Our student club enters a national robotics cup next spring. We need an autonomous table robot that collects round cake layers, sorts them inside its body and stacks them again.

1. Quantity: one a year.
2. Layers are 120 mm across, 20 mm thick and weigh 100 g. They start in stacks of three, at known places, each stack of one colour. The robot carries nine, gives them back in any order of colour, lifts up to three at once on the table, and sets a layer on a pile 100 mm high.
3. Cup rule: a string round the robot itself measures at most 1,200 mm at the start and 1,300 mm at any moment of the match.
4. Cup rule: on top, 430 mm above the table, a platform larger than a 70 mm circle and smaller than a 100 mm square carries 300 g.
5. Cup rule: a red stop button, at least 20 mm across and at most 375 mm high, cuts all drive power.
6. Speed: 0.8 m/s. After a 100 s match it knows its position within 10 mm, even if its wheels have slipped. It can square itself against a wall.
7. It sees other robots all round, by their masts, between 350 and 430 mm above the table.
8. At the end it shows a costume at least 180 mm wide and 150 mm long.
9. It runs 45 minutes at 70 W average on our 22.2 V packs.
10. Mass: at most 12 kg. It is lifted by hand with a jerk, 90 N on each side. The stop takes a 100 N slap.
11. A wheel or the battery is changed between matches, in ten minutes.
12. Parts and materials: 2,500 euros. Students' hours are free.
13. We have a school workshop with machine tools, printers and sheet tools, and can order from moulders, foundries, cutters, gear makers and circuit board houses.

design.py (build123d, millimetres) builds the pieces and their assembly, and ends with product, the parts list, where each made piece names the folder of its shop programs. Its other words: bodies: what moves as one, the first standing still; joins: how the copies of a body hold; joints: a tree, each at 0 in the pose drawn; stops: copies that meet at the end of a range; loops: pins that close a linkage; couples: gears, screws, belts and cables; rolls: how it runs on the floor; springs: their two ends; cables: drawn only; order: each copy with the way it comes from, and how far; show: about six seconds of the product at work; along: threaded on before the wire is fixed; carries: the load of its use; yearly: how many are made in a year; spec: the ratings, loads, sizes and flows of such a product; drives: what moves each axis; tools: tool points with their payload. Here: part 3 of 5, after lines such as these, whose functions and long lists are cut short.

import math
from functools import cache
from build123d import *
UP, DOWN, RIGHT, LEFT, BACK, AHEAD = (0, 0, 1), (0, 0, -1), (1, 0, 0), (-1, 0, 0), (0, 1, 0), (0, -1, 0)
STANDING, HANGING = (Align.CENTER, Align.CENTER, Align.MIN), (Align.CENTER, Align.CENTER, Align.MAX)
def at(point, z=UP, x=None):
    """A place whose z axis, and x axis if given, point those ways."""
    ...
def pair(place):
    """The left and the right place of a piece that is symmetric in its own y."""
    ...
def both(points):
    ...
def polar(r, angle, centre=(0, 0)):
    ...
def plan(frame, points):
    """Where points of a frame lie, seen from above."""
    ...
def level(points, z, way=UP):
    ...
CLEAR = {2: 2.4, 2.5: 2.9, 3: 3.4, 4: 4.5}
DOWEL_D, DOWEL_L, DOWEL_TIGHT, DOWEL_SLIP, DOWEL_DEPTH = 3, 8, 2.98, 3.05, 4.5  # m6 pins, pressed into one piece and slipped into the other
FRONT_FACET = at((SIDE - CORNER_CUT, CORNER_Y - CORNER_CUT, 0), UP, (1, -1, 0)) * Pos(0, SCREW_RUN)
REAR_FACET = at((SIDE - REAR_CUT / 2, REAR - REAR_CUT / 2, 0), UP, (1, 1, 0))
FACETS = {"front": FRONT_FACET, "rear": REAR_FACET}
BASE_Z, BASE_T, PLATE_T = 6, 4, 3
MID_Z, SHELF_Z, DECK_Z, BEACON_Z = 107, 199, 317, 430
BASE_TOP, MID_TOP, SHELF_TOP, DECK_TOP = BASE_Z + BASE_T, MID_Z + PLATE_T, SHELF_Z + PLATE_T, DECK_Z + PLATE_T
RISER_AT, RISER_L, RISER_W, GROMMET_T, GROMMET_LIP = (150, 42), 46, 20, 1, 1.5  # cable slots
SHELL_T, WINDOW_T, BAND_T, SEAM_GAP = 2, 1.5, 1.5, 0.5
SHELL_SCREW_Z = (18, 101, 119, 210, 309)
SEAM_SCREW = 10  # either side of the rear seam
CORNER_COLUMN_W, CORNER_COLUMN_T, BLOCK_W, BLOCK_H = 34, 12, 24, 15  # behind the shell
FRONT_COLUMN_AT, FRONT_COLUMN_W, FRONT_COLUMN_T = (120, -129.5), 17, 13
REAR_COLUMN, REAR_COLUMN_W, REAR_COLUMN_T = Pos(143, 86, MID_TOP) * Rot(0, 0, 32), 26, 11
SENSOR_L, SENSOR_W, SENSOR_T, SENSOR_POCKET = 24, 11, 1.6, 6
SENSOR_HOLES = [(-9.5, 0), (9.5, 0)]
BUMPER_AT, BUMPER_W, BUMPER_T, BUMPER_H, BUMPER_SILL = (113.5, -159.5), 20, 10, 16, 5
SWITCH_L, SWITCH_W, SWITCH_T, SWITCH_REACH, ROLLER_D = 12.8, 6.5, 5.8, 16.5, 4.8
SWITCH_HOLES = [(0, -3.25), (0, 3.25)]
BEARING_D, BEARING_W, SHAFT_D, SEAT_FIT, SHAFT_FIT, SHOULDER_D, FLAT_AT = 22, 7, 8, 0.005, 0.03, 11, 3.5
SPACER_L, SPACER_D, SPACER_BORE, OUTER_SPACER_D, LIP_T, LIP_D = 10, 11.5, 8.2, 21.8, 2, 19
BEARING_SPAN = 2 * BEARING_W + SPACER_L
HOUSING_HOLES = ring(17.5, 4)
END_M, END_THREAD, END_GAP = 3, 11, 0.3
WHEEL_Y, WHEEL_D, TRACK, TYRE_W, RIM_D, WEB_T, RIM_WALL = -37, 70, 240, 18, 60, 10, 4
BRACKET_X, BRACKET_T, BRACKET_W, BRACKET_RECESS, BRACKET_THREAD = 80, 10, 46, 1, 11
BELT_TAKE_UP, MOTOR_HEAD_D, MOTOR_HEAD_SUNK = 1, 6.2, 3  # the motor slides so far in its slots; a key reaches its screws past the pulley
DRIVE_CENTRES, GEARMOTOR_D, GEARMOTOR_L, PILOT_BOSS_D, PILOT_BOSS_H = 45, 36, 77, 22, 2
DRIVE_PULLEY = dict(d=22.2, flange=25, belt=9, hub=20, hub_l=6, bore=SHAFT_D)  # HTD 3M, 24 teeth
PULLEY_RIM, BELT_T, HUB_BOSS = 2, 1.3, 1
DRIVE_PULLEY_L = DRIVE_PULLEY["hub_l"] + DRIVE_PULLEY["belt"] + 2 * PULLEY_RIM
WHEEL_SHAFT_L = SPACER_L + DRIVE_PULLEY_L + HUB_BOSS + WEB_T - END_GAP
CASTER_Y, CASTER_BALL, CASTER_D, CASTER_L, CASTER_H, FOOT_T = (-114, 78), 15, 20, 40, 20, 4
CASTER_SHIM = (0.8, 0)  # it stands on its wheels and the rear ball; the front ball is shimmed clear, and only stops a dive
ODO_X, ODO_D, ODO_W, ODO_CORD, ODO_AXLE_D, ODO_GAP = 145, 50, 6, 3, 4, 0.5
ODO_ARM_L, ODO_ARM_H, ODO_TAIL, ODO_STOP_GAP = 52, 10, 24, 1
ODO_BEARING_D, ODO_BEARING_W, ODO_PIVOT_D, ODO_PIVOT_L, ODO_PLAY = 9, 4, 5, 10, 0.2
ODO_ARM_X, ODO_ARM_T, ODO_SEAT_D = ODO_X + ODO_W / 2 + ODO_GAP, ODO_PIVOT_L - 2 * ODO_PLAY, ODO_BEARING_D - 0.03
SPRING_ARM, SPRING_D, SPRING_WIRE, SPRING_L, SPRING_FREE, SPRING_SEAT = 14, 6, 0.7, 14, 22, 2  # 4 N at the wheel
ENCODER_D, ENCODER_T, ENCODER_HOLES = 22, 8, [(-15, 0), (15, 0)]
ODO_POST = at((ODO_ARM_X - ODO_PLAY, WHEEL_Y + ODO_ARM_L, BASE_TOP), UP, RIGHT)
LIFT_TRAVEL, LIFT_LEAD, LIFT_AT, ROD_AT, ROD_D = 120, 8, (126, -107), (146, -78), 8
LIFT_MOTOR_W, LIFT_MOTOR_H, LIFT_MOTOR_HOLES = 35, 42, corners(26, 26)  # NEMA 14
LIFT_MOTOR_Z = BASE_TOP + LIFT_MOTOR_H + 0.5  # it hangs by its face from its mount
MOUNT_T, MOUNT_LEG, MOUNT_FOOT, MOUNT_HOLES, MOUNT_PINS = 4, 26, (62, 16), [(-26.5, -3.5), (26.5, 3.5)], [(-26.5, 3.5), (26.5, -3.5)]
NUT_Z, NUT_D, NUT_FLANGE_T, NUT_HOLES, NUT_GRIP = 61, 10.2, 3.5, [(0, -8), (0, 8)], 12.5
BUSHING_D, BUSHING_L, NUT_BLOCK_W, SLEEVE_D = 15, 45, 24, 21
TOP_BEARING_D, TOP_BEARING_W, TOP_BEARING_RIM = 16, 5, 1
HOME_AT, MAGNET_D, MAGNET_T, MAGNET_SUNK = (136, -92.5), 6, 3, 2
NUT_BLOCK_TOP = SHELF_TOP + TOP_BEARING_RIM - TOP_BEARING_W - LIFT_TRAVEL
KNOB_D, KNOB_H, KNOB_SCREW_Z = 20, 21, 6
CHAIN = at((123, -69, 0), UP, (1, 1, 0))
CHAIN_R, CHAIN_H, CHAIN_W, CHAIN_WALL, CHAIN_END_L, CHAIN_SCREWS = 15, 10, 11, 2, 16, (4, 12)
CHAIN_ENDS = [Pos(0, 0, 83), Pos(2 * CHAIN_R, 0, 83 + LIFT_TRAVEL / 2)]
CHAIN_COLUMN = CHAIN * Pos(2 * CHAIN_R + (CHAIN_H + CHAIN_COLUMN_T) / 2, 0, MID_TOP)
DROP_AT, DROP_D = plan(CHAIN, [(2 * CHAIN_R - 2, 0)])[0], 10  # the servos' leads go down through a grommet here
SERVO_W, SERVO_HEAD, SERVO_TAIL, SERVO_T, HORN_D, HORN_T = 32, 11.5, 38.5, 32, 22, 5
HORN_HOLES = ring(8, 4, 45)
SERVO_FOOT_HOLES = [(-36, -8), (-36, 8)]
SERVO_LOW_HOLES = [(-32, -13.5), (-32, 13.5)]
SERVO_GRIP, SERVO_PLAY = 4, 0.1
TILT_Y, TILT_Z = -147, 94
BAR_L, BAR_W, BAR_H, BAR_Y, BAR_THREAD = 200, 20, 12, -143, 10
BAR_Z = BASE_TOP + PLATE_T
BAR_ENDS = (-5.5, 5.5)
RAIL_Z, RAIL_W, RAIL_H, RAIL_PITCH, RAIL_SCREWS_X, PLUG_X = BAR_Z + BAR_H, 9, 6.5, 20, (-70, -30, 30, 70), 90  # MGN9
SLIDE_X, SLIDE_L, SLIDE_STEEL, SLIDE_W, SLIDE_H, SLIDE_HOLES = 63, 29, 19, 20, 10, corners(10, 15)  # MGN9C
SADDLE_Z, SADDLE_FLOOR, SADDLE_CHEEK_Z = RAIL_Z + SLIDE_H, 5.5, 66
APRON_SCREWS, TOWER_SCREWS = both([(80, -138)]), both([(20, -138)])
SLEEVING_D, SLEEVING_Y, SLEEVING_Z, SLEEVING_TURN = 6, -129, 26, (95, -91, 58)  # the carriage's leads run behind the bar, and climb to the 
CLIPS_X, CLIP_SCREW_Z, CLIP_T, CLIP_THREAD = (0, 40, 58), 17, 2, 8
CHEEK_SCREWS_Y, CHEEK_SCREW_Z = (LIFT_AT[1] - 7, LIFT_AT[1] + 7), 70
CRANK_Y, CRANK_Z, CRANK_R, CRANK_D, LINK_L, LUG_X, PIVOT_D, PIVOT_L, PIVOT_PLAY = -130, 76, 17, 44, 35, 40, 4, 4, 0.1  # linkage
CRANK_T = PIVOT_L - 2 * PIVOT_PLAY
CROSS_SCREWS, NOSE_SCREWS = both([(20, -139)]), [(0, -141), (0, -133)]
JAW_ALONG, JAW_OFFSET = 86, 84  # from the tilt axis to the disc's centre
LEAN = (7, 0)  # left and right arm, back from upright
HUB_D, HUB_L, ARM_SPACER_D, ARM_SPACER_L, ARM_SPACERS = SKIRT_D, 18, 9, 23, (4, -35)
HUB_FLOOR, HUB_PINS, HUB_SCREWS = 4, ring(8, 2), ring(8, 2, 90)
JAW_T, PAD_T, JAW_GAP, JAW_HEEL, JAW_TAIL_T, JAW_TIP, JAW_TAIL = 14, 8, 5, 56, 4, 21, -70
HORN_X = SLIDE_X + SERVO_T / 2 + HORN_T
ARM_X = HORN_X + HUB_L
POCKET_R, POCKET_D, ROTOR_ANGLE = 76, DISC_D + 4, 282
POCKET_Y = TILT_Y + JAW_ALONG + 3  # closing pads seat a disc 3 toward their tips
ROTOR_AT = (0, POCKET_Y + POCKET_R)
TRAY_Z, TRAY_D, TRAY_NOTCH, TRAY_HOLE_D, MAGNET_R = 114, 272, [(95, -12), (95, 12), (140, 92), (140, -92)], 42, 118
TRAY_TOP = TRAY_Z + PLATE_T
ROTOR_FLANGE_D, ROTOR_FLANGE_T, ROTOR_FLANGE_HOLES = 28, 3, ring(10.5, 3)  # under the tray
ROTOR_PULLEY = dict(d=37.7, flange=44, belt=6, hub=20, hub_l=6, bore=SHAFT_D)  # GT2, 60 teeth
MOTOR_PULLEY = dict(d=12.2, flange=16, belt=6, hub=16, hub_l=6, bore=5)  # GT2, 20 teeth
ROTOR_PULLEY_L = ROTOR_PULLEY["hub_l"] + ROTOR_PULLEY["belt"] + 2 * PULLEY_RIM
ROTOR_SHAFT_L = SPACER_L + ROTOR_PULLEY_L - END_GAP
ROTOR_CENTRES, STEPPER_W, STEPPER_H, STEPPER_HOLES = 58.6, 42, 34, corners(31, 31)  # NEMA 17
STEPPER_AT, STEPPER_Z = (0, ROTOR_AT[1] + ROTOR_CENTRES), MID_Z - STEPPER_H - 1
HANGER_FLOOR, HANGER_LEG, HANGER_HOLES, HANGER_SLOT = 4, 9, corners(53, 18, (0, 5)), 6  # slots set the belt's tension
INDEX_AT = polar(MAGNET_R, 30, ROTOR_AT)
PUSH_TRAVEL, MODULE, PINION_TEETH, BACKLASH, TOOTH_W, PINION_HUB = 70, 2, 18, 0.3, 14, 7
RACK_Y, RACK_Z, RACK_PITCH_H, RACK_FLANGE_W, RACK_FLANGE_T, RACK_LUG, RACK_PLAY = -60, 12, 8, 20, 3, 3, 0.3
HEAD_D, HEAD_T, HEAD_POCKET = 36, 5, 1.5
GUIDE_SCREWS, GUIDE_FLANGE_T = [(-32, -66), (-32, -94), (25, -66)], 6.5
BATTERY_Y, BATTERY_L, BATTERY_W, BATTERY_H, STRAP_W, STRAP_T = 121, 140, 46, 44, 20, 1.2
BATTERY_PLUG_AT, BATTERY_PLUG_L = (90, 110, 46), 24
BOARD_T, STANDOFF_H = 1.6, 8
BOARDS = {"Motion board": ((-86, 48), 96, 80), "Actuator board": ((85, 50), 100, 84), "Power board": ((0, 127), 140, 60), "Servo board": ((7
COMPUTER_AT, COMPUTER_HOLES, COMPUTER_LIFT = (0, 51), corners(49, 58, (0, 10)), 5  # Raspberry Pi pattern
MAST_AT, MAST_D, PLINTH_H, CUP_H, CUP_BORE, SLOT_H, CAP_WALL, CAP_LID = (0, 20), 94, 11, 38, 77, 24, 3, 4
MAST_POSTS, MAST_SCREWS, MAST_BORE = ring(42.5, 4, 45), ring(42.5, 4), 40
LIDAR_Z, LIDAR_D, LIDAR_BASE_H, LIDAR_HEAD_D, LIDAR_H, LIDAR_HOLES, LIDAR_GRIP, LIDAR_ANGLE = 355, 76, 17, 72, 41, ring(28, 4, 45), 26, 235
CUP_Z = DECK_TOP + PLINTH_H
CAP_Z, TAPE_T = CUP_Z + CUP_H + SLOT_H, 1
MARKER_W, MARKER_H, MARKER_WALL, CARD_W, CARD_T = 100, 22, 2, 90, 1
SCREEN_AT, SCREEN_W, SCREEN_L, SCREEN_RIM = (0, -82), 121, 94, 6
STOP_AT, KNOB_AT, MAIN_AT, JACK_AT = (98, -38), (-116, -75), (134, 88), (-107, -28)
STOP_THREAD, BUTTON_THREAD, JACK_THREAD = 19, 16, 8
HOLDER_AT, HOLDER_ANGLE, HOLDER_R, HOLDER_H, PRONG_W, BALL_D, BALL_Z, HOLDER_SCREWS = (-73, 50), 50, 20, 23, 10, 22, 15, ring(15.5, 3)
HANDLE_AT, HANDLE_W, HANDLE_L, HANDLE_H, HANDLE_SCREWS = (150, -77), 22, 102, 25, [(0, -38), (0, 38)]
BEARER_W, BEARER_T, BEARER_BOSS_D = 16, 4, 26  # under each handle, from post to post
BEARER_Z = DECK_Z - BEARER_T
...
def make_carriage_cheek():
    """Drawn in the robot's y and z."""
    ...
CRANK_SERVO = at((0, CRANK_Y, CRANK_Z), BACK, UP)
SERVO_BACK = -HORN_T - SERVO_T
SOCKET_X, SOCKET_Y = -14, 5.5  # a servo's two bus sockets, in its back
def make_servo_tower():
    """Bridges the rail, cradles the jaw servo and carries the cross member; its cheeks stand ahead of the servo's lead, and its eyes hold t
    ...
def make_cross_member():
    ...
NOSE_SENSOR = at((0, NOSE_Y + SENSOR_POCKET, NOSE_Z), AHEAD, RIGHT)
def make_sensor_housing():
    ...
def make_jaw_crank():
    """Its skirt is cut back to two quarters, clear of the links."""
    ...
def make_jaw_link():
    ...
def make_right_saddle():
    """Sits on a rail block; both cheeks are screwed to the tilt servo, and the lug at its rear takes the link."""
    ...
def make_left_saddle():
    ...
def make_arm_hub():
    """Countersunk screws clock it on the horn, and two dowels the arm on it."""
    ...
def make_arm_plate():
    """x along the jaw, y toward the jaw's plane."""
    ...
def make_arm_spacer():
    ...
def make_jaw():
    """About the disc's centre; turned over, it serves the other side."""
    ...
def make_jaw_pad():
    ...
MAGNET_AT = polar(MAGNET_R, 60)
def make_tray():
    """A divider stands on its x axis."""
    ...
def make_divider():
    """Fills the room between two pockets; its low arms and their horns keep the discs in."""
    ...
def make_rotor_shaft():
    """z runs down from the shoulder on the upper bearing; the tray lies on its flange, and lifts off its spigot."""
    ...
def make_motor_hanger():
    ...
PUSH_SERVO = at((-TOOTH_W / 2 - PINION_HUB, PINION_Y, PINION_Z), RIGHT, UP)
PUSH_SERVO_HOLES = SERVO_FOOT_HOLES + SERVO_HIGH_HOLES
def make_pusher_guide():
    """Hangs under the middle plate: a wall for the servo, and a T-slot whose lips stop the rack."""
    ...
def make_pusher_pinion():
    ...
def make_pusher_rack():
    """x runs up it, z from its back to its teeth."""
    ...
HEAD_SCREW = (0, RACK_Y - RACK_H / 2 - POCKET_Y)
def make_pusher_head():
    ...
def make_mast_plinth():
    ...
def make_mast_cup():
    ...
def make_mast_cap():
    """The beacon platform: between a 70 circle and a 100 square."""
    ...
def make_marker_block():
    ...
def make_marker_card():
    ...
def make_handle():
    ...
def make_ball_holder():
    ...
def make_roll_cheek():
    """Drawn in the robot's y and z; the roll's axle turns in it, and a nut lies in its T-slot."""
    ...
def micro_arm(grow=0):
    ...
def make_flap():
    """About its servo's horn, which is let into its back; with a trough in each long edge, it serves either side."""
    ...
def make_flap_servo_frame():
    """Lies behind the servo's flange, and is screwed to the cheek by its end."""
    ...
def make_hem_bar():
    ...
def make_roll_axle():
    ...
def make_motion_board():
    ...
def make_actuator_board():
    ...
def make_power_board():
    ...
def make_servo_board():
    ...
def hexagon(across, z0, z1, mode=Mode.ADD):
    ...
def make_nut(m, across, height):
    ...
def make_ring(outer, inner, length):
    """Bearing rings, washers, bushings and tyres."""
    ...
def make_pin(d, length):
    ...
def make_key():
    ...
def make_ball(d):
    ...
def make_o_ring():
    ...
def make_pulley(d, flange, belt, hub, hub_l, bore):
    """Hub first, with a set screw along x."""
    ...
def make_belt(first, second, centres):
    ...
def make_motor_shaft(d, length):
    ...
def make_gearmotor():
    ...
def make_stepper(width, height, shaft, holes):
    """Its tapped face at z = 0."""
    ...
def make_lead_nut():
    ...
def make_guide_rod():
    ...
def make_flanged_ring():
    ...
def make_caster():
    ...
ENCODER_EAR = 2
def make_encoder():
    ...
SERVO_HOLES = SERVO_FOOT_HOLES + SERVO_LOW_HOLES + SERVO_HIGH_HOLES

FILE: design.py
@cache
def make_servo():
    with BuildSketch() as section:
        with Locations((-SERVO_TAIL, 0)):
            Rectangle(SERVO_TAIL + SERVO_HEAD, SERVO_W, align=(Align.MIN, Align.CENTER))
        fillet(section.vertices().group_by(Axis.X)[-1], 8)
    outline = section.sketch
    with BuildPart() as case:
        with BuildSketch(Plane.XY.offset(SERVO_BACK)):
            add(outline)
        extrude(amount=SERVO_T)
        with Locations([(x, side * SERVO_W / 2, z) for x in (-8, -16, -24, -32) for side in (-1, 1) for z in (-HORN_T - 3.5, SERVO_BACK + 3.5)]):
            Box(4.2, 1.6, 2, mode=Mode.SUBTRACT)  # nut slots
        for z in (-HORN_T - 8, SERVO_BACK + 8):  # seams between the case's three shells
            with BuildSketch(Plane.XY.offset(z - 0.3)):
                add(outline)
                offset(amount=-0.4, mode=Mode.SUBTRACT)
            extrude(amount=0.6, mode=Mode.SUBTRACT)
        boss(10, SERVO_BACK - 3, SERVO_BACK)
        bore([at((0, 0, SERVO_BACK - 3), DOWN)], 3, 2)
        with Locations([(SOCKET_X, y, SERVO_BACK) for y in (-SOCKET_Y, SOCKET_Y)]):
            Box(4, 10, 10, mode=Mode.SUBTRACT)  # bus sockets
        bore([at((0, 0, -HORN_T))], 8.06, 5.05)
        bore(level(SERVO_HOLES, -HORN_T) + level(SERVO_HOLES, SERVO_BACK, DOWN), 2, 5)
    return case.part


@cache
def make_servo_horn():
    with BuildPart() as horn:
        boss(HORN_D, 0.3 - HORN_T, 0)
        boss(8, -HORN_T - 5, 0)
        bore(level(HORN_HOLES, 0), 2, HORN_T)
    return horn.part


@cache
def make_micro_servo():
    with BuildPart() as case:
        block((-MICRO_TAIL, MICRO_HEAD), (-MICRO_W / 2, MICRO_W / 2), (MICRO_BACK, -9))
        block((MICRO_HOLES[1][0] - 2.2, MICRO_HOLES[0][0] + 2.2), (-MICRO_W / 2, MICRO_W / 2), (MICRO_FLANGE, MICRO_FLANGE + MICRO_FLANGE_T))
        boss(11.6, -9, -5)
        bore([at((0, 0, -5))], 4.86, 4.05)
        bore(level(MICRO_HOLES, MICRO_FLANGE + MICRO_FLANGE_T), CLEAR[2], MICRO_FLANGE_T)
    return case.part


@cache
def make_micro_servo_horn():
    arm = micro_arm()
    with BuildPart() as horn:
        extrude(arm, MICRO_ARM_T, dir=DOWN)
        boss(MICRO_HUB_D, -4.7, 0)
        boss(4.8, -9, 0)
    return horn.part


@cache
def make_chain_end():
    """A channel along z, screwed on by its floor."""
    floor = CHAIN_H / 2 - CHAIN_WALL
    with BuildPart() as bracket:
        Box(CHAIN_H, CHAIN_W, CHAIN_END_L, align=STANDING)
        block((-CHAIN_H / 2, floor), (CHAIN_WALL - CHAIN_W / 2, CHAIN_W / 2 - CHAIN_WALL), (0, CHAIN_END_L), Mode.SUBTRACT)
        sunk([at((floor, 0, z), LEFT) for z in CHAIN_SCREWS], 3, CHAIN_WALL)
    return bracket.part


@cache
def make_cable_clip():
    """About its screw, with its loop toward x."""
    loop = (SLEEVING_Z - CLIP_SCREW_Z, SLEEVING_D / 2 + 1)
    with BuildPart() as clip:
        with BuildSketch(Plane.XZ):
            with Locations((-3.5, 0)):
                Rectangle(loop[0] + 3.5, CLIP_T, align=Align.MIN)
            with Locations(loop):
                Circle(loop[1])
                Circle(SLEEVING_D / 2, mode=Mode.SUBTRACT)
        extrude(amount=4, both=True)
        bore([at((0, 0, CLIP_T))], CLEAR[3], CLIP_T)
    return clip.part


RAIL_SEAT = 3


@cache
def make_rail():
    holes = [((k - 4.5) * RAIL_PITCH, 0) for k in range(BAR_L // RAIL_PITCH)]
    with BuildPart() as rail:
        Box(BAR_L, RAIL_W, RAIL_H, align=STANDING)
        with Locations([(0, side * RAIL_W / 2, 4.5) for side in (-1, 1)]):
            Box(BAR_L, 1.6, 1.6, mode=Mode.SUBTRACT)  # ball tracks
        bore(level(holes, RAIL_H), 3.5, RAIL_H)
        bore(level(holes, RAIL_H), 6, RAIL_H - RAIL_SEAT)
    return rail.part


@cache
def make_rail_block():
    with BuildPart() as slide:
        block((-SLIDE_STEEL / 2, SLIDE_STEEL / 2), (-SLIDE_W / 2, SLIDE_W / 2), (2, SLIDE_H))
        block((-SLIDE_L / 2, SLIDE_L / 2), (0.4 - SLIDE_W / 2, SLIDE_W / 2 - 0.4), (2.2, SLIDE_H - 0.4))
        Box(SLIDE_L, RAIL_W + 0.06, RAIL_H + 0.03, align=STANDING, mode=Mode.SUBTRACT)
        with Locations([(0, side * (RAIL_W / 2 - 0.2), 4.5) for side in (-1, 1)]):
            Box(SLIDE_L, 1.1, 1.54)
        bore(level(SLIDE_HOLES, SLIDE_H), 3, 3.2)
    return slide.part


@cache
def make_rail_plug():
    with BuildPart() as plug:
        boss(6.1, RAIL_SEAT, RAIL_H)
        boss(8, RAIL_H, RAIL_H + 3)
        fillet(plug.edges().group_by(Axis.Z)[-1], 2)
    return plug.part


@cache
def make_range_sensor():
    with BuildPart() as sensor:
        Box(SENSOR_L, SENSOR_W, SENSOR_T, align=STANDING)
        block((1.5, 5.9), (-1.2, 1.2), (SENSOR_T, SENSOR_T + 1))
        with Locations((-2, 0, SENSOR_T)):
            Sphere(1.5)
        block((-3, 3), (-2, 2), (-4, 0))
        bore(level(SENSOR_HOLES, SENSOR_T), CLEAR[2], SENSOR_T)
    return sensor.part


@cache
def make_microswitch():
    """Its roller lever faces along x."""
    roller = (SWITCH_REACH - ROLLER_D / 2, 4)
    with BuildPart() as switch:
        block((-1.5, SWITCH_W - 1.5), (-SWITCH_L / 2, SWITCH_L / 2), (0, SWITCH_T))
        with BuildSketch(Plane.XY.offset(1)):
            Polygon((SWITCH_W - 2, -6), (SWITCH_W - 1, -6), (roller[0] + 0.3, roller[1]), (roller[0] - 0.3, roller[1]), (SWITCH_W - 1.1, -5), (SWITCH_W - 2, -5), align=None)
            with Locations(roller):
                Circle(ROLLER_D / 2)
        extrude(amount=SWITCH_T - 2)
        with Locations([(-3, y, SWITCH_T / 2) for y in (-5, 0, 5)]):
            Box(3, 0.5, 1)
        bore(level(SWITCH_HOLES, SWITCH_T), 2.1, SWITCH_T)
    return switch.part


@cache
def make_hall_sensor():
    with BuildPart() as sensor:
        boss(5, -24, PLATE_T + 1.5)
        hexagon(8, -3, 0)
    return sensor.part


@cache
def make_grommet(length, width):
    """Rubber edging round a cable slot or hole."""
    with BuildPart() as edging:
        for grow, low, high, mode in ((GROMMET_LIP, -GROMMET_T, 0, Mode.ADD), (0, 0, PLATE_T, Mode.ADD), (GROMMET_LIP, PLATE_T, PLATE_T + GROMMET_T, Mode.ADD),
                                      (-GROMMET_T, -GROMMET_T, PLATE_T + GROMMET_T, Mode.SUBTRACT)):
            with BuildSketch(Plane.XY.offset(low)):
                if length > width:
                    SlotOverall(length + 2 * grow, width + 2 * grow, rotation=90)
                else:
                    Circle(width / 2 + grow)
            extrude(amount=high - low, mode=mode)
    return edging.part


@cache
def make_battery():
    with BuildPart() as pack:
        Box(BATTERY_L, BATTERY_W, BATTERY_H, align=STANDING)
        fillet(pack.edges(), 3)
    return pack.part


@cache
def make_battery_plug():
    """An XT60 pair, mated; the bevels key it."""
    with BuildPart() as pair_of_plugs:
        Box(16, 8, BATTERY_PLUG_L)
        chamfer(pair_of_plugs.edges().filter_by(Axis.Z).group_by(Axis.X)[-1], 2.5)
    return pair_of_plugs.part


@cache
def make_strap():
    height = BASE_T + FOOT_T + BATTERY_H
    with BuildPart() as strap:
        with BuildSketch(Plane.YZ):
            with Locations((0, height / 2)):
                RectangleRounded(BATTERY_W + 2 * STRAP_T, height + 2 * STRAP_T, STRAP_T)
                Rectangle(BATTERY_W, height, mode=Mode.SUBTRACT)
        extrude(amount=STRAP_W / 2, both=True)
    return strap.part


@cache
def make_computer():
    with BuildPart() as computer:
        with BuildSketch():
            RectangleRounded(56, 85, 3)
            with Locations(COMPUTER_HOLES):
                Circle(1.35, mode=Mode.SUBTRACT)
        extrude(amount=BOARD_T)
        block((22, 27), (-15.5, 35.5), (BOARD_T, 10))  # header
        block((-14, 2), (5, 21), (BOARD_T, 9))  # processor and sink
        block((-11, 11), (37, 40), (BOARD_T, 7))  # screen socket
        for y in (3, 16.5, 31):  # video and supply sockets
            block((-29, -22), (y - 4, y + 4), (BOARD_T, 5))
    return computer.part


@cache
def make_computer_ports():
    with BuildPart() as ports:
        block((-26, 26), (-44.5, -26), (BOARD_T, 15))
        for x in (-18, 0, 18):
            block((x - 6.2, x + 6.2), (-44.5, -34), (4, 12.5), Mode.SUBTRACT)
    return ports.part


@cache
def make_lidar_base():
    with BuildPart() as base:
        boss(LIDAR_D, 0, LIDAR_BASE_H)
        chamfer(base.edges().group_by(Axis.Z)[-1], 1.5)
        bore([at((0, 0, LIDAR_BASE_H))], 30.06, 6.05)
        bore(level(LIDAR_HOLES, 0, DOWN), 3, 5)
    return base.part


@cache
def make_lidar_head():
    with BuildPart() as head:
        boss(LIDAR_HEAD_D, LIDAR_BASE_H + 0.5, LIDAR_H)
        fillet(head.edges().group_by(Axis.Z)[-1], 4)
        boss(30, LIDAR_BASE_H - 6, LIDAR_H)
        with BuildSketch(Plane.YZ.offset(LIDAR_HEAD_D / 2 - 8)):
            with Locations((0, 30)):
                SlotOverall(26, 9)
        extrude(amount=8, mode=Mode.SUBTRACT)
    return head.part


@cache
def make_screen():
    with BuildPart() as screen:
        with BuildSketch():
            RectangleRounded(SCREEN_W, SCREEN_L, 4)
        extrude(amount=PLATE_T)
        with BuildSketch():
            RectangleRounded(SCREEN_W - 2 * SCREEN_RIM, SCREEN_L - 2 * SCREEN_RIM, 2)
        extrude(amount=-10)
    return screen.part


@cache
def make_button_body(thread, collar_h, depth):
    """A metal panel button: collar above the deck, thread and contact block below."""
    with BuildPart() as button:
        boss(thread + 4, 0, collar_h)
        chamfer(button.edges().group_by(Axis.Z)[-1], 1)
        boss(thread, -14, 0)
        boss(thread - 2, -depth, -14)
        bore([at((0, 0, collar_h))], 10, collar_h)
    return button.part


@cache
def make_button_head(d, z0, z1):
    with BuildPart() as head:
        with BuildSketch(Plane.XZ):
            with BuildLine():
                Polyline((0, z1), (0, 0), (5, 0), (5, z0), (0.36 * d, z0), (d / 2, (z0 + z1) / 2), (d / 2, (z0 + z1) / 2 + 1))
                TangentArc((0, z1), (d / 2, (z0 + z1) / 2 + 1), tangent=(1, 0))
            make_face()
        revolve(axis=Axis.Z)
    return head.part


@cache
def make_main_switch():
    with BuildPart() as switch:
        boss(BUTTON_THREAD + 3, 0, 4)
        fillet(switch.edges().group_by(Axis.Z)[-1], 2)
        boss(BUTTON_THREAD, -14, 0)
        boss(BUTTON_THREAD - 2, -30, -14)
    return switch.part


@cache
def make_start_socket():
    with BuildPart() as jack:
        boss(13, 0, 4)
        chamfer(jack.edges().group_by(Axis.Z)[-1], 0.8)
        boss(JACK_THREAD, -9, 0)
        boss(6.5, -18, -9)
        bore([at((0, 0, 4))], 3.6, 15)
    return jack.part


# ---------------------------------------------------------------- places; of a pair, the left copy comes first

SIDES = ("left", "right")
ROTOR = Pos(*ROTOR_AT) * Rot(0, 0, ROTOR_ANGLE)
DRIVES = pair(at((BRACKET_X, WHEEL_Y, WHEEL_D / 2), RIGHT, UP))
GEARMOTORS = [p * Pos(DRIVE_CENTRES, 0) for p in DRIVES]
HOUSINGS = [p * Pos(0, 0, BRACKET_RECESS) for p in DRIVES] + [Pos(*ROTOR_AT, MID_Z)]
SHAFTS = [p * Pos(0, 0, -BEARING_SPAN) * Rot(0, 0, 180) for p in HOUSINGS[:2]] + [ROTOR * Rot(0, 0, 120) * at((0, 0, MID_Z), DOWN, RIGHT)]
TEETH_FIRST = Pos(0, 0, DRIVE_PULLEY_L) * Rot(180, 0, 0)  # the belt runs next to the bearings
SHAFT_PULLEYS = [p * Pos(0, 0, BEARING_SPAN + SPACER_L) * turn for p, turn in zip(SHAFTS, (TEETH_FIRST, TEETH_FIRST, Location()))]
MOTOR_PULLEYS = [p * Pos(0, 0, BRACKET_RECESS + SPACER_L) * TEETH_FIRST for p in GEARMOTORS]
WHEELS = [p * Pos(0, 0, BEARING_SPAN + SPACER_L + DRIVE_PULLEY_L) for p in SHAFTS[:2]]
SHAFT_ENDS = [p * Pos(0, 0, BEARING_SPAN + length + END_GAP) for p, length in zip(SHAFTS, (WHEEL_SHAFT_L, WHEEL_SHAFT_L, ROTOR_SHAFT_L))]
CASTERS = [Pos(0, y, shim) for y, shim in zip(CASTER_Y, CASTER_SHIM)]
STEPPER = at((*STEPPER_AT, STEPPER_Z), DOWN, RIGHT)
ROTOR_BELT_Z = SHAFT_PULLEYS[2].position.Z - ROTOR_PULLEY_L + PULLEY_RIM
STEPPER_PULLEY = Pos(*STEPPER_AT, ROTOR_BELT_Z - PULLEY_RIM - MOTOR_PULLEY["hub_l"])
ODO_ARMS = pair(at((ODO_ARM_X, WHEEL_Y, ODO_D / 2), RIGHT, BACK))
ODO_WHEELS = pair(at((ODO_X, WHEEL_Y, ODO_D / 2), RIGHT, BACK))

ODO_BEARINGS = [p * Pos(0, 0, ODO_ARM_T - n * ODO_BEARING_W) for p in ODO_ARMS for n in (2, 1)]
ENCODERS = [p * Pos(0, 0, ODO_ARM_T) for p in ODO_ARMS]
LIFT_MOTORS = level(both([LIFT_AT]), LIFT_MOTOR_Z)
CLIPS = [at((x, BAR_Y + BAR_W / 2, CLIP_SCREW_Z), BACK, UP) for x in CLIPS_X]
TOP_BEARINGS = level(both([LIFT_AT]), SHELF_TOP + TOP_BEARING_RIM - TOP_BEARING_W)
KNOBS = pair(Pos(*LIFT_AT, SHELF_TOP + TOP_BEARING_RIM) * Rot(0, 0, 150))
TILT_SERVOS = pair(at((HORN_X, TILT_Y, TILT_Z), RIGHT, UP))
TILTS = [Pos(0, TILT_Y, TILT_Z) * Rot(-lean, 0, 0) for lean in LEAN]
HORNS = [tilt * pair(at((HORN_X, 0, 0), RIGHT, UP))[k] for k, tilt in enumerate(TILTS)]
ARMS = [tilt * at((x, 0, 0), RIGHT, UP) for tilt, x in zip(TILTS, (-ARM_X - PLATE_T, ARM_X))]
ARM_PINS = [[tilt * at((side * ARM_X, -y, x), (side, 0, 0)) for x, y in ARM_POSTS] for tilt, side in zip(TILTS, (-1, 1))]
JAWS = [tilt * at((side * JAW_GAP, -JAW_OFFSET, JAW_ALONG), (0, -side, 0), (side, 0, 0)) for tilt, side in zip(TILTS, (-1, 1))]


def crank_angle(lug_x):
    """From the horizontal, when the links' outer pins stand so far from the middle."""
    return math.degrees(math.acos((lug_x ** 2 + CRANK_R ** 2 - LINK_L ** 2) / (2 * CRANK_R * lug_x)))


PIN_X, PIN_Z = polar(CRANK_R, crank_angle(LUG_X))
CRANK = at((0, CRANK_Y, CRANK_Z), BACK, (PIN_X, 0, PIN_Z))
CRANK_PINS = [(side * PIN_X, CRANK_Y, CRANK_Z + side * PIN_Z) for side in (-1, 1)]
LUG_PINS = [(side * LUG_X, CRANK_Y, CRANK_Z) for side in (-1, 1)]
LINKS = [at(Vector(a) - (0, PIVOT_PLAY, 0), AHEAD, Vector(b) - Vector(a)) for a, b in zip(CRANK_PINS, LUG_PINS)]
COLUMNS = [Pos(x, y, MID_TOP) for x, y in both([FRONT_COLUMN_AT])]
SENSORS = [*pair(FRONT_FACET * Pos(0, 0, BASE_TOP) * LOW_SENSOR), *pair(COLUMNS[1] * HIGH_SENSOR), NOSE_SENSOR]
LIDAR = Pos(*MAST_AT, LIDAR_Z)
BUTTONS = level([STOP_AT, KNOB_AT, MAIN_AT, JACK_AT], DECK_TOP)
FLAP_SERVOS = pair(FLAP_SERVO)

# ---------------------------------------------------------------- screws, inserts and standoffs

# Plain screws of one head and thread differ by 4 or more in length, so that none is taken for another.
# Where 8 would bottom or rub (boards, tray), the 6 long screw has a pan head.
FASTENERS = {}  # piece: [(task, body, place), ...]


def fasten(task, piece, places, body="chassis", into=None, grip=0, insert="Insert M3"):
    """Notes fasteners; with into, an insert lies in that copy, grip below each. A dowel's task is the copy that it is pressed into."""
    for place in places:
        FASTENERS.setdefault(piece, []).append((task, body, place))
        if into:
            FASTENERS.setdefault(insert, []).append((into, body, place * Pos(0, 0, -grip)))


def half(points, k):
    return points[k * len(points) // 2:(k + 1) * len(points) // 2]


def set_screw(pulley, sizes, flat=FLAT_AT):
    """On the shaft's flat; all set screws go in with threadlocker."""
    return [pulley * at((flat + 6, 0, sizes["hub_l"] / 2), RIGHT)]


for k, side in enumerate(SIDES):
    n, way, Side = k + 1, (LEFT, RIGHT)[k], side.title()
    shell = lambda facet, y, z, t: [pair(FACETS[facet] * at((t, y, z), RIGHT))[k]]
    # drive and odometry
    fasten(f"{side} cartridge", "Sunk screw M3x16", [DRIVES[k] * Pos(*p, BRACKET_T) for p in HOUSING_HOLES])
    fasten(f"{side} gearmotor", "Button screw M3x12", [DRIVES[k] * Pos(*p, BRACKET_T - MOTOR_HEAD_SUNK) for p in MOTOR_SCREWS])
    fasten(f"{side} drive", "Sunk screw M4x12", level(half(BRACKET_FEET, k), BASE_Z, DOWN))
    fasten(f"{side} pulley", "Set screw M3x6", set_screw(SHAFT_PULLEYS[k], DRIVE_PULLEY), f"{side} wheel")
    fasten(f"{side} motor pulley", "Set screw M3x6", set_screw(MOTOR_PULLEYS[k], DRIVE_PULLEY), f"{side} motor shaft")
    fasten(f"{side} shaft end", "Locking screw M3x10", [SHAFT_ENDS[k] * Pos(0, 0, 1)], f"{side} wheel")
    fasten(f"{side} encoder", "Plastics screw 2.2x6.5", [ENCODERS[k] * Pos(*p, ENCODER_EAR) for p in ENCODER_HOLES], f"{side} odometry arm")
    fasten(f"{side} odometry pivot", "Odometry pivot", [ODO_ARMS[k] * Pos(ODO_ARM_L, 0, ODO_ARM_T + ODO_PLAY)], into=f"Odometry post-{n}", grip=ODO_PIVOT_L, insert="Insert M4")
    fasten(f"{side} odometer", "Sunk screw M3x12", level(half(ODO_FEET, k), BASE_Z, DOWN), into=f"Odometry post-{n}", grip=BASE_T)
    # posts and columns
    fasten(f"{side} lower post", "Sunk screw M3x12", level(half(BASE_FEET["rear"], k), BASE_Z, DOWN))
    fasten(f"{side} corner column", "Sunk screw M3x12", level(half(BASE_FEET["front"], k), BASE_Z, DOWN), into=f"Corner column-{n}", grip=BASE_T)
    fasten("shell blocks", "Button screw M3x25", level(half(BASE_FEET["front"], k), MID_TOP + BLOCK_H), into=f"Corner column-{n}", grip=BLOCK_H + PLATE_T)
    for kind, column in (("front", f"{Side} column-1"), ("rear", f"Rear column-{n}")):
        fasten("column feet", "Button screw M3x8", level(half(COLUMN_FEET[kind], k), MID_Z, DOWN), into=column, grip=PLATE_T)
        fasten("column heads", "Button screw M3x8", level(half(COLUMN_FEET[kind], k), SHELF_TOP), into=column, grip=PLATE_T)
    # carriage and arms
    fasten(f"{side} lift motor", "Sunk screw M3x8", [LIFT_MOTORS[k] * Pos(*p, MOUNT_T) for p in LIFT_MOTOR_HOLES])
    fasten(f"{side} lift", "Button screw M3x8", level(half(MOUNT_FEET, k), BASE_TOP + FOOT_T))
    fasten(f"{side} rod", ("Button screw M4x12", "Sunk screw M4x12")[k], level(half(both([ROD_AT]), k), BASE_Z, DOWN))
    fasten(f"{side} nut", "Cap screw M3x16", level(half(both(plan(Pos(*LIFT_AT), NUT_HOLES)), k), NUT_Z + NUT_GRIP), "carriage")
    fasten(f"{side} nut block", "Button screw M3x8", [pair(at((BAR_L / 2, y, CHEEK_SCREW_Z), LEFT))[k] for y in CHEEK_SCREWS_Y], "carriage", f"{Side} nut block-1", PLATE_T)
    fasten(f"{side} cheek", "Button screw M3x12", [pair(at((BAR_L / 2 + PLATE_T, BAR_Y + y, BAR_Z + BAR_H / 2), RIGHT))[k] for y in BAR_ENDS], "carriage")
    fasten(f"{side} knob", "Set screw M3x6", [KNOBS[k] * at((ROD_D / 2 + 6, 0, KNOB_SCREW_Z), RIGHT)], f"{side} lead screw")
    fasten("saddles", "Button screw M3x8", level(half(both(plan(Pos(SLIDE_X, TILT_Y), SLIDE_HOLES)), k), SADDLE_Z + SADDLE_FLOOR), f"{side} slide")
    fasten(f"{side} servo", "Cap screw M2x8", [TILT_SERVOS[k] * at((*p, z), face) for z, face in ((SERVO_GRIP - HORN_T, UP), (SERVO_BACK - SERVO_GRIP, DOWN))
                                               for p in SERVO_FOOT_HOLES + SERVO_LOW_HOLES], f"{side} slide")
    fasten("crank pins", "Link pivot", [at(Vector(CRANK_PINS[k]) + (0, CRANK_T + PIVOT_PLAY, 0), BACK)], f"{side} link")
    fasten("lug pins", "Link pivot", [at(Vector(LUG_PINS[k]) + (0, CRANK_T + PIVOT_PLAY, 0), BACK)], f"{side} link")
    fasten(f"{side} horn", "Sunk screw M2x8", [HORNS[k] * Pos(*p, HUB_FLOOR) for p in HORN_HOLES], f"{side} arm")
    fasten(f"Arm hub-{n}", "Dowel 3x8", [HORNS[k] * Pos(*p, HUB_L + PLATE_T - DOWEL_L) for p in HUB_PINS], f"{side} arm")
    fasten(f"{side} arm", "Button screw M3x8", [HORNS[k] * Pos(*p, HUB_L + PLATE_T) for p in HUB_SCREWS], f"{side} arm", f"Arm hub-{n}", PLATE_T)
    fasten(f"{side} jaw", "Button screw M3x30", [p * Pos(0, 0, PLATE_T) for p in ARM_PINS[k]], f"{side} arm", f"Jaw-{n}", ARM_SPACER_L + PLATE_T, "Short insert M3")
    fasten("handles", "Button screw M4x12", level(half(HANDLE_FEET, k), BEARER_Z, DOWN), into=f"Handle-{n}", grip=BEARER_T + PLATE_T, insert="Insert M4")
    # costume
    fasten(f"{side} flap servo", "Plastics screw 2.2x9.5", [FLAP_SERVOS[k] * Pos(*p, MICRO_FLANGE + MICRO_FLANGE_T) for p in MICRO_HOLES])
    fasten(f"{side} flap frame", "Plastics screw 2.2x9.5", [pair(at((ROLL_CHEEK_X + PLATE_T, FRAME_Y, FLAP_Z + z), RIGHT))[k] for z in FRAME_SCREWS])
    fasten(f"{side} roll cheek", "Button screw M3x16", level(half(ROLL_FEET, k), DECK_TOP))
    # shells
    for z in SHELL_SCREW_Z[:2]:
        fasten(f"{side} shell", "Button screw M3x8", shell("front", 0, z, SHELL_T), into=f"Corner column-{n}", grip=SHELL_T)
        fasten(f"{side} shell", "Button screw M3x8", shell("rear", -SEAM_SCREW, z, SHELL_T))
        fasten("rear covers", "Button screw M3x8", shell("rear", SEAM_SCREW, z, SHELL_T))
    for facet, y, task in (("front", 0, f"{side} shell"), ("rear", -SEAM_SCREW, f"{side} shell"), ("rear", SEAM_SCREW, "rear covers")):
        fasten(task, "Button screw M3x8", shell(facet, y, SHELL_SCREW_Z[2], WINDOW_T), into=f"{facet.title()} shell block-{n}", grip=WINDOW_T)
    for z in SHELL_SCREW_Z[3:]:
        fasten(f"{side} shell", "Button screw M3x8", shell("front", 0, z, WINDOW_T + BAND_T) + shell("rear", -SEAM_SCREW, z, WINDOW_T + BAND_T))
    fasten("rear covers", "Button screw M3x8", shell("rear", SEAM_SCREW, SHELL_SCREW_Z[4], WINDOW_T))

for k, sensor in enumerate(SENSORS):
    fasten(f"sensor {k + 1}", "Plastics screw 2.2x6.5", [sensor * Pos(*p, SENSOR_T) for p in SENSOR_HOLES], "carriage" if sensor is NOSE_SENSOR else "chassis")
fasten("Base plate-1", "Dowel 3x8", level(BASE_DOWELS, BASE_Z))
fasten("on base", "Button screw M3x8", level(CASTER_FEET + BRIDGE_FEET + SHOE_FEET, BASE_TOP + FOOT_T))
fasten("on base", "Cap screw M2x20", level(BUMPER_FEET, BASE_TOP + BUMPER_H))
fasten("rail", "Cap screw M3x8", level([(x, TILT_Y) for x in RAIL_SCREWS_X], RAIL_Z + RAIL_SEAT), "carriage")
fasten("apron", "Sunk screw M3x12", level(APRON_SCREWS, BASE_TOP, DOWN), "carriage")
fasten("apron", "Sunk screw M3x20", level(TOWER_SCREWS, BASE_TOP, DOWN), "carriage", "Servo tower-1", PLATE_T + BAR_H)
fasten("jaw servo", "Sunk screw M2x8", [CRANK_SERVO * at((*p, SERVO_BACK - SERVO_GRIP), DOWN) for p in SERVO_FOOT_HOLES + SERVO_LOW_HOLES], "carriage")
fasten("crank", "Sunk screw M2x8", [CRANK * Pos(*p, CRANK_T) for p in HORN_HOLES], "crank")
fasten("cross member", "Button screw M3x8", level(CROSS_SCREWS, MID_TOP), "carriage", "Servo tower-1", PLATE_T)
fasten("nose", "Button screw M3x8", level(NOSE_SCREWS, MID_TOP + PLATE_T), "carriage")
fasten("clips", "Button screw M3x8", [p * Pos(0, 0, CLIP_T) for p in CLIPS], "carriage")
for task, end, body, host in zip(("moving end", "fixed end"), CHAIN_ENDS, ("carriage", "chassis"), ("Right nut block-1", "Chain column-1")):
    fasten(task, "Sunk screw M3x8", [CHAIN * end * at((CHAIN_H / 2 - CHAIN_WALL, 0, z), LEFT) for z in CHAIN_SCREWS], body, host, CHAIN_WALL)
fasten("column feet", "Button screw M3x8", level(CHAIN_COLUMN_FEET, MID_Z, DOWN), into="Chain column-1", grip=PLATE_T)
fasten("column heads", "Button screw M3x8", level(CHAIN_COLUMN_FEET, SHELF_TOP), into="Chain column-1", grip=PLATE_T)
fasten("shell blocks", "Button screw M3x25", level(BASE_FEET["rear"], MID_TOP + BLOCK_H))
fasten("bracket heads", "Sunk screw M4x12", level(BRACKET_HEADS, MID_TOP))
fasten("rotor cartridge", "Sunk screw M3x8", level(ROTOR_FEET, MID_TOP))
fasten("stepper", "Button screw M3x8", [STEPPER * Pos(*p, HANGER_FLOOR) for p in STEPPER_HOLES])
fasten("hanger", "Button screw M3x8", level(HANGER_FEET, MID_TOP), into="Motor hanger-1", grip=PLATE_T)
fasten("stepper pulley", "Set screw M3x6", set_screw(STEPPER_PULLEY, MOTOR_PULLEY, 2), "stepper shaft")
fasten("rotor pulley", "Set screw M3x6", set_screw(SHAFT_PULLEYS[2], ROTOR_PULLEY), "rotor")
fasten("rotor shaft end", "Locking screw M3x10", [SHAFT_ENDS[2] * Pos(0, 0, 1)], "rotor")
fasten("tray", "Pan screw M3x6", [ROTOR * p for p in level(ROTOR_FLANGE_HOLES, TRAY_TOP)], "rotor")
for k in range(3):
    fasten("dividers", "Sunk screw M3x8", [ROTOR * p for p in level(DIVIDER_FEET[k::3], TRAY_Z, DOWN)], "rotor", f"Divider-{k + 1}", PLATE_T)
fasten("pusher servo", "Cap screw M2x8", [PUSH_SERVO * Pos(*p, SERVO_GRIP - HORN_T) for p in PUSH_SERVO_HOLES])
fasten("pinion", "Cap screw M2x25", [PUSH_SERVO * Pos(*p, PINION_HUB + TOOTH_W) for p in HORN_HOLES], "pinion")
fasten("pusher guide", "Sunk screw M3x8", level(GUIDE_SCREWS, MID_TOP), into="Pusher guide-1", grip=PLATE_T)
fasten("pusher head", "Sunk screw M3x8", [Pos(0, POCKET_Y + HEAD_SCREW[1], MID_Z + HEAD_T)], "pusher", "Pusher rack-1", HEAD_T - HEAD_POCKET)
fasten("post feet", "Button screw M3x12", level(UPPER_POST_FEET, SHELF_Z, DOWN))
fasten("post feet", "Button screw M4x12", level([STOP_POST_AT], SHELF_Z, DOWN))
fasten("column heads", "Button screw M4x12", level(both([ROD_AT]), SHELF_TOP))
for z, task in ((BASE_TOP, "low "), (SHELF_TOP, "")):
    fasten(f"{task}standoffs", "Standoff M3x8", level(BOARD_FEET[z], z))
    fasten(f"{task}boards", "Pan screw M3x6", level(BOARD_FEET[z], z + STANDOFF_H + BOARD_T))
fasten("standoffs", "Standoff M2.5x5", level(COMPUTER_FEET, SHELF_TOP))
fasten("boards", "Cap screw M2.5x5", level(COMPUTER_FEET, SHELF_TOP + COMPUTER_LIFT + BOARD_T))
fasten("lidar", "Button screw M3x30", [LIDAR * p for p in level(LIDAR_HOLES, -LIDAR_GRIP, DOWN)])
fasten("mast", "Button screw M3x20", level(MAST_FEET, DECK_Z, DOWN), into="Mast cup-1", grip=PLATE_T + PLINTH_H)
fasten("mast posts", "Mast post", level(plan(Pos(*MAST_AT), MAST_POSTS), CUP_Z + CUP_H), into="Mast cup-1")
fasten("cap", "Button screw M3x8", level(plan(Pos(*MAST_AT), MAST_POSTS), CAP_Z + PLATE_T))
fasten("ball holder", "Button screw M3x8", level(HOLDER_FEET, DECK_Z, DOWN), into="Ball holder-1", grip=PLATE_T)
fasten("deck", "Button screw M3x16", level(UPPER_POST_FEET, DECK_TOP))


def placed(piece, shape):
    return [place * shape for _, _, place in FASTENERS[piece]]


if __name__ == "__main__":
    assembly = Compound(children=[
        Pos(0, 0, BASE_Z) * make_base_plate(),  # Base plate-1
        Pos(0, 0, MID_Z) * make_middle_plate(),  # Middle plate-1
        Pos(0, 0, SHELF_Z) * make_shelf(),  # Shelf-1
        Pos(0, 0, DECK_Z) * make_deck(),  # Deck-1
        at((0, 0, DECK_Z), DOWN, LEFT) * make_deck_bearer(),  # Deck bearer-1
        Pos(0, 0, BEARER_Z) * make_stop_bearer(),  # Stop bearer-1
        Pos(*STOP_POST_AT, SHELF_TOP) * make_stop_post(),  # Stop post-1
        *[p * make_lower_post() for p in pair(REAR_FACET * Pos(0, 0, BASE_TOP))],  # Lower post
        *[p * make_rear_post() for p in pair(REAR_FACET * Pos(0, 0, SHELF_TOP))],  # Rear post
        *[p * make_front_post() for p in pair(FRONT_FACET * Pos(0, 0, SHELF_TOP))],  # Front post
        *[p * make_corner_column() for p in pair(FRONT_FACET * Pos(0, 0, BASE_TOP))],  # Corner column
        *[p * make_front_shell_block() for p in pair(FRONT_FACET * Pos(0, 0, MID_TOP))],  # Front shell block
        *[p * make_rear_shell_block() for p in pair(REAR_FACET * Pos(0, 0, MID_TOP))],  # Rear shell block
        COLUMNS[0] * make_left_column(),  # Left column-1
        COLUMNS[1] * make_right_column(),  # Right column-1
        *[p * make_rear_column() for p in pair(REAR_COLUMN)],  # Rear column
        CHAIN_COLUMN * make_chain_column(),  # Chain column-1
        *[p * make_bumper_holder() for p in pair(BUMPER)],  # Bumper holder
        *[p * make_microswitch() for p in pair(BUMPER * Pos(0, 0, BUMPER_SILL))],  # Microswitch
        *[p * make_range_sensor() for p in SENSORS],  # Range sensor
        Location() * make_left_shell(),  # Left shell-1
        Location() * make_right_shell(),  # Right shell-1
        Location() * make_left_window(),  # Left window-1
        Location() * make_right_window(),  # Right window-1
        Location() * make_left_middle_band(),  # Left middle band-1
        Location() * make_right_middle_band(),  # Right middle band-1
        Location() * make_left_top_band(),  # Left top band-1
        Location() * make_right_top_band(),  # Right top band-1
        Location() * make_battery_cover(),  # Battery cover-1
        Location() * make_rear_window(),  # Rear window-1

        *[p * make_drive_bracket() for p in DRIVES],  # Drive bracket
        *[p * make_gearmotor() for p in GEARMOTORS],  # Gearmotor
        *[p * make_motor_shaft(SHAFT_D, 30) for p in GEARMOTORS],  # Gearmotor shaft
        *[p * make_bearing_housing() for p in HOUSINGS],  # Bearing housing
        *[p * Pos(0, 0, z) * make_ring(BEARING_D, 12.56, BEARING_W) for p in SHAFTS for z in (0, BEARING_W + SPACER_L)],  # Bearing 608 outer
        *[p * Pos(0, 0, z) * make_ring(12.5, SHAFT_D, BEARING_W) for p in SHAFTS for z in (0, BEARING_W + SPACER_L)],  # Bearing 608 inner
        *[p * Pos(0, 0, BEARING_W) * make_outer_spacer() for p in SHAFTS],  # Outer spacer
        *[p * Pos(0, 0, z) * make_inner_spacer() for p in SHAFTS for z in (BEARING_W, BEARING_SPAN)],  # Inner spacer
        *[p * make_wheel_shaft() for p in SHAFTS[:2]],  # Wheel shaft
        *[p * WHEEL_KEY * make_key() for p in SHAFTS[:2]],  # Wheel key
        *[p * make_pulley(**DRIVE_PULLEY) for p in SHAFT_PULLEYS[:2] + MOTOR_PULLEYS],  # Drive pulley
        *[p * Pos(-DRIVE_CENTRES, 0, DRIVE_PULLEY["hub_l"] + PULLEY_RIM) * make_belt(DRIVE_PULLEY, DRIVE_PULLEY, DRIVE_CENTRES) for p in MOTOR_PULLEYS],  # Drive belt
        *[p * make_wheel_hub() for p in WHEELS],  # Wheel hub
        *[p * Pos(0, 0, HUB_BOSS) * make_ring(WHEEL_D, RIM_D + 0.06, TYRE_W) for p in WHEELS],  # Tyre
        *[p * make_ring(12, 3.2, 1) for p in SHAFT_ENDS],  # End washer
        *[p * make_caster() for p in CASTERS],  # Caster
        *[p * Pos(0, 0, CASTER_BALL / 2) * make_ball(CASTER_BALL) for p in CASTERS],  # Caster ball
        *[p * make_ring(9, 3.2, CASTER_SHIM[0]) for p in level(CASTER_GUIDES, BASE_TOP)],  # Caster shim
        Pos(0, CASTER_Y[0], CASTER_TOP) * make_caster_spring(),  # Caster spring-1
        Pos(0, CASTER_Y[0], BASE_TOP) * make_caster_bridge(),  # Caster bridge-1
        *[p * make_odometry_post() for p in pair(ODO_POST)],  # Odometry post
        *[p * make_odometry_arm() for p in ODO_ARMS],  # Odometry arm
        *[p * Pos(0, 0, ODO_ARM_H / 2 - SPRING_SEAT) * make_odometry_spring() for p in pair(Pos(ODO_ARM_X + ODO_ARM_T / 2, WHEEL_Y + ODO_ARM_L - SPRING_ARM, ODO_D / 2))],  # Odometry spring
        *[p * make_odometry_wheel() for p in ODO_WHEELS],  # Odometry wheel
        *[p * make_o_ring() for p in ODO_WHEELS],  # Odometry tyre
        *[p * Pos(0, 0, -ODO_W / 2) * make_pin(ODO_AXLE_D, 24) for p in ODO_WHEELS],  # Odometry axle
        *[p * make_ring(ODO_BEARING_D, 5.66, ODO_BEARING_W) for p in ODO_BEARINGS],  # Bearing 684 outer
        *[p * make_ring(5.6, ODO_AXLE_D, ODO_BEARING_W) for p in ODO_BEARINGS],  # Bearing 684 inner
        *[p * make_encoder() for p in ENCODERS],  # Encoder
        *[p * make_ring(5.6, ODO_AXLE_D, ENCODER_T) for p in ENCODERS],  # Encoder hub

        *[p * make_lift_motor_mount() for p in level(both([LIFT_AT]), BASE_TOP)],  # Lift motor mount
        *[p * make_stepper(LIFT_MOTOR_W, LIFT_MOTOR_H, ROD_D, LIFT_MOTOR_HOLES) for p in LIFT_MOTORS],  # Lift motor
        *[p * Pos(0, 0, -6) * make_pin(ROD_D, 177) for p in LIFT_MOTORS],  # Lead screw
        *[p * make_lead_nut() for p in level(both([LIFT_AT]), NUT_Z)],  # Lead nut
        *[p * make_flanged_ring() for p in TOP_BEARINGS],  # Bearing F688 outer
        *[p * make_ring(10.6, ROD_D, TOP_BEARING_W) for p in TOP_BEARINGS],  # Bearing F688 inner
        *[p * make_lift_knob() for p in KNOBS],  # Lift knob
        *[p * make_guide_rod() for p in level(both([ROD_AT]), BASE_TOP)],  # Guide rod
        *[p * make_ring(BUSHING_D, ROD_D + 0.04, BUSHING_L) for p in level(both([ROD_AT]), NUT_BLOCK_TOP - SLEEVE_H)],  # Ball bushing
        Pos(-LIFT_AT[0], LIFT_AT[1], NUT_BLOCK_TOP) * make_left_nut_block(),  # Left nut block-1
        Pos(*LIFT_AT, NUT_BLOCK_TOP) * make_right_nut_block(),  # Right nut block-1
        *[CHAIN * p * make_chain_end() for p in CHAIN_ENDS],  # Chain end
        *[p * make_cable_clip() for p in CLIPS],  # Cable clip
        *[at((x, 0, 0), RIGHT, BACK) * make_carriage_cheek() for x in (-BAR_L / 2 - PLATE_T, BAR_L / 2)],  # Carriage cheek
        Pos(0, 0, BASE_TOP) * make_apron(),  # Apron-1
        Pos(0, 0, BAR_Z) * make_front_bar(),  # Front bar-1
        Pos(0, TILT_Y, RAIL_Z) * make_rail(),  # Rail-1
        *[p * make_rail_block() for p in level(both([(SLIDE_X, TILT_Y)]), RAIL_Z)],  # Rail block
        *[p * make_rail_plug() for p in level(both([(PLUG_X, TILT_Y)]), RAIL_Z)],  # Rail plug
        Location() * make_servo_tower(),  # Servo tower-1
        Pos(0, 0, MID_Z) * make_cross_member(),  # Cross member-1
        Location() * make_sensor_housing(),  # Sensor housing-1
        Pos(-SLIDE_X, TILT_Y, SADDLE_Z) * make_left_saddle(),  # Left saddle-1
        Pos(SLIDE_X, TILT_Y, SADDLE_Z) * make_right_saddle(),  # Right saddle-1
        *[p * make_servo() for p in [*TILT_SERVOS, CRANK_SERVO, PUSH_SERVO]],  # Servo
        *[p * make_servo_horn() for p in [*HORNS, CRANK, PUSH_SERVO]],  # Servo horn
        CRANK * make_jaw_crank(),  # Jaw crank-1
        *[p * make_jaw_link() for p in LINKS],  # Jaw link
        *[p * make_arm_hub() for p in HORNS],  # Arm hub

        *[p * make_arm_plate() for p in ARMS],  # Arm plate
        *[p * Pos(0, 0, -ARM_SPACER_L) * make_arm_spacer() for pins in ARM_PINS for p in pins],  # Arm spacer
        *[p * make_jaw() for p in JAWS],  # Jaw
        *[p * make_jaw_pad() for p in JAWS],  # Jaw pad

        ROTOR * Pos(0, 0, TRAY_Z) * make_tray(),  # Tray-1
        *[ROTOR * Rot(0, 0, 120 * k) * Pos(0, 0, TRAY_TOP) * make_divider() for k in range(3)],  # Divider
        *[p * make_pin(MAGNET_D, MAGNET_T) for p in (ROTOR * Pos(*MAGNET_AT, TRAY_Z), *level(both([HOME_AT]), NUT_BLOCK_TOP - MAGNET_SUNK - MAGNET_T))],  # Magnet
        *[p * make_hall_sensor() for p in (Pos(*INDEX_AT, MID_Z), *level(both([HOME_AT]), SHELF_TOP, DOWN))],  # Hall sensor
        SHAFTS[2] * make_rotor_shaft(),  # Rotor shaft-1
        SHAFT_PULLEYS[2] * make_pulley(**ROTOR_PULLEY),  # Rotor pulley-1
        at((*ROTOR_AT, ROTOR_BELT_Z), UP, BACK) * make_belt(ROTOR_PULLEY, MOTOR_PULLEY, ROTOR_CENTRES),  # Rotor belt-1
        STEPPER_PULLEY * make_pulley(**MOTOR_PULLEY),  # Stepper pulley-1
        STEPPER * make_stepper(STEPPER_W, STEPPER_H, MOTOR_PULLEY["bore"], STEPPER_HOLES),  # Rotor motor-1
        STEPPER * make_motor_shaft(MOTOR_PULLEY["bore"], 22),  # Rotor motor shaft-1
        Pos(*STEPPER_AT, STEPPER_Z) * make_motor_hanger(),  # Motor hanger-1
        Location() * make_pusher_guide(),  # Pusher guide-1
        PUSH_SERVO * make_pusher_pinion(),  # Pusher pinion-1
        at((0, RACK_Y, RACK_Z), AHEAD, UP) * make_pusher_rack(),  # Pusher rack-1
        Pos(0, POCKET_Y, MID_Z) * make_pusher_head(),  # Pusher head-1

        *[p * make_grommet(RISER_L, RISER_W) for z in (MID_Z, SHELF_Z) for p in level(both([RISER_AT]), z)],  # Grommet
        Pos(*DROP_AT, MID_Z) * make_grommet(DROP_D, DROP_D),  # Round grommet-1
        *[p * make_battery_shoe() for p in pair(SHOE)],  # Battery shoe
        Pos(0, BATTERY_Y, BASE_TOP + FOOT_T) * make_battery(),  # Battery-1
        at(BATTERY_PLUG_AT, RIGHT, BACK) * make_battery_plug(),  # Battery plug-1
        Pos(0, BATTERY_Y, BASE_Z) * make_strap(),  # Battery strap-1
        Pos(*BOARDS["Motion board"][0], SHELF_TOP + STANDOFF_H) * make_motion_board(),  # Motion board-1
        Pos(*BOARDS["Actuator board"][0], SHELF_TOP + STANDOFF_H) * make_actuator_board(),  # Actuator board-1
        Pos(*BOARDS["Power board"][0], SHELF_TOP + STANDOFF_H) * make_power_board(),  # Power board-1
        Pos(*BOARDS["Servo board"][0], BASE_TOP + STANDOFF_H) * make_servo_board(),  # Servo board-1
        Pos(*COMPUTER_AT, SHELF_TOP + COMPUTER_LIFT) * make_computer(),  # Computer-1
        Pos(*COMPUTER_AT, SHELF_TOP + COMPUTER_LIFT) * make_computer_ports(),  # Computer ports-1

        Pos(*MAST_AT, DECK_TOP) * make_mast_plinth(),  # Mast plinth-1
        Pos(*MAST_AT, CUP_Z) * make_mast_cup(),  # Mast cup-1
        Pos(*MAST_AT, CAP_Z) * make_mast_cap(),  # Mast cap-1
        LIDAR * make_lidar_base(),  # Lidar base-1
        LIDAR * Rot(0, 0, LIDAR_ANGLE) * make_lidar_head(),  # Lidar head-1
        Pos(*MAST_AT, BEACON_Z - TAPE_T) * make_pin(CUP_BORE, TAPE_T),  # Marker tape-1
        Pos(*MAST_AT, BEACON_Z) * make_marker_block(),  # Marker block-1
        Pos(*MAST_AT, BEACON_Z + MARKER_H - CARD_T) * make_marker_card(),  # Marker card-1
        Pos(*SCREEN_AT, DECK_TOP) * make_screen(),  # Screen-1
        BUTTONS[0] * make_button_body(STOP_THREAD, 8, 38),  # Stop button-1
        BUTTONS[0] * make_button_head(32, 10, 19),  # Stop button head-1
        BUTTONS[1] * make_button_body(BUTTON_THREAD, 4, 30),  # Blue button-1
        BUTTONS[1] * make_button_head(22, 5, 12),  # Blue button head-1
        BUTTONS[2] * make_main_switch(),  # Main switch-1
        BUTTONS[3] * make_start_socket(),  # Start socket-1
        at((*STOP_AT, BEARER_Z), DOWN) * make_nut(STOP_THREAD, 22, 3),  # Panel nut M19-1
        *[p * make_nut(BUTTON_THREAD, 19, 3) for p in (at((*KNOB_AT, DECK_Z), DOWN), at((*MAIN_AT, BEARER_Z), DOWN))],  # Panel nut M16
        at((*JACK_AT, DECK_Z), DOWN) * make_nut(JACK_THREAD, 11, 2),  # Panel nut M8-1
        *[p * make_handle() for p in level(both([HANDLE_AT]), DECK_TOP)],  # Handle
        HOLDER * make_ball_holder(),  # Ball holder-1
        HOLDER * Pos(0, 0, BALL_Z) * make_ball(BALL_D),  # Cherry-1
        *[at((x, 0, 0), RIGHT, BACK) * make_roll_cheek() for x in (-ROLL_CHEEK_X - PLATE_T, ROLL_CHEEK_X)],  # Roll cheek
        *[p * make_flap_servo_frame() for p in FLAP_SERVOS],  # Flap servo frame
        *[p * make_micro_servo() for p in FLAP_SERVOS],  # Flap servo
        *[p * make_micro_servo_horn() for p in FLAP_SERVOS],  # Flap servo horn
        *[p * make_flap() for p in FLAP_SERVOS],  # Flap
        at((0, FLAP_Y, HEM_Z), RIGHT) * make_hem_bar(),  # Hem bar-1
        at((0, ROLL_Y, ROLL_Z), RIGHT) * make_roll_axle(),  # Roll axle-1
        at((-ROLL_L / 2, ROLL_Y, ROLL_Z), RIGHT) * make_ring(ROLL_D, ROLL_AXLE_D + 0.1, ROLL_L),  # Costume roll-1
        *[p * make_nut(3, 5.5, 2.4) for p in level(ROLL_FEET, ROLL_NUT_Z)],  # Nut M3
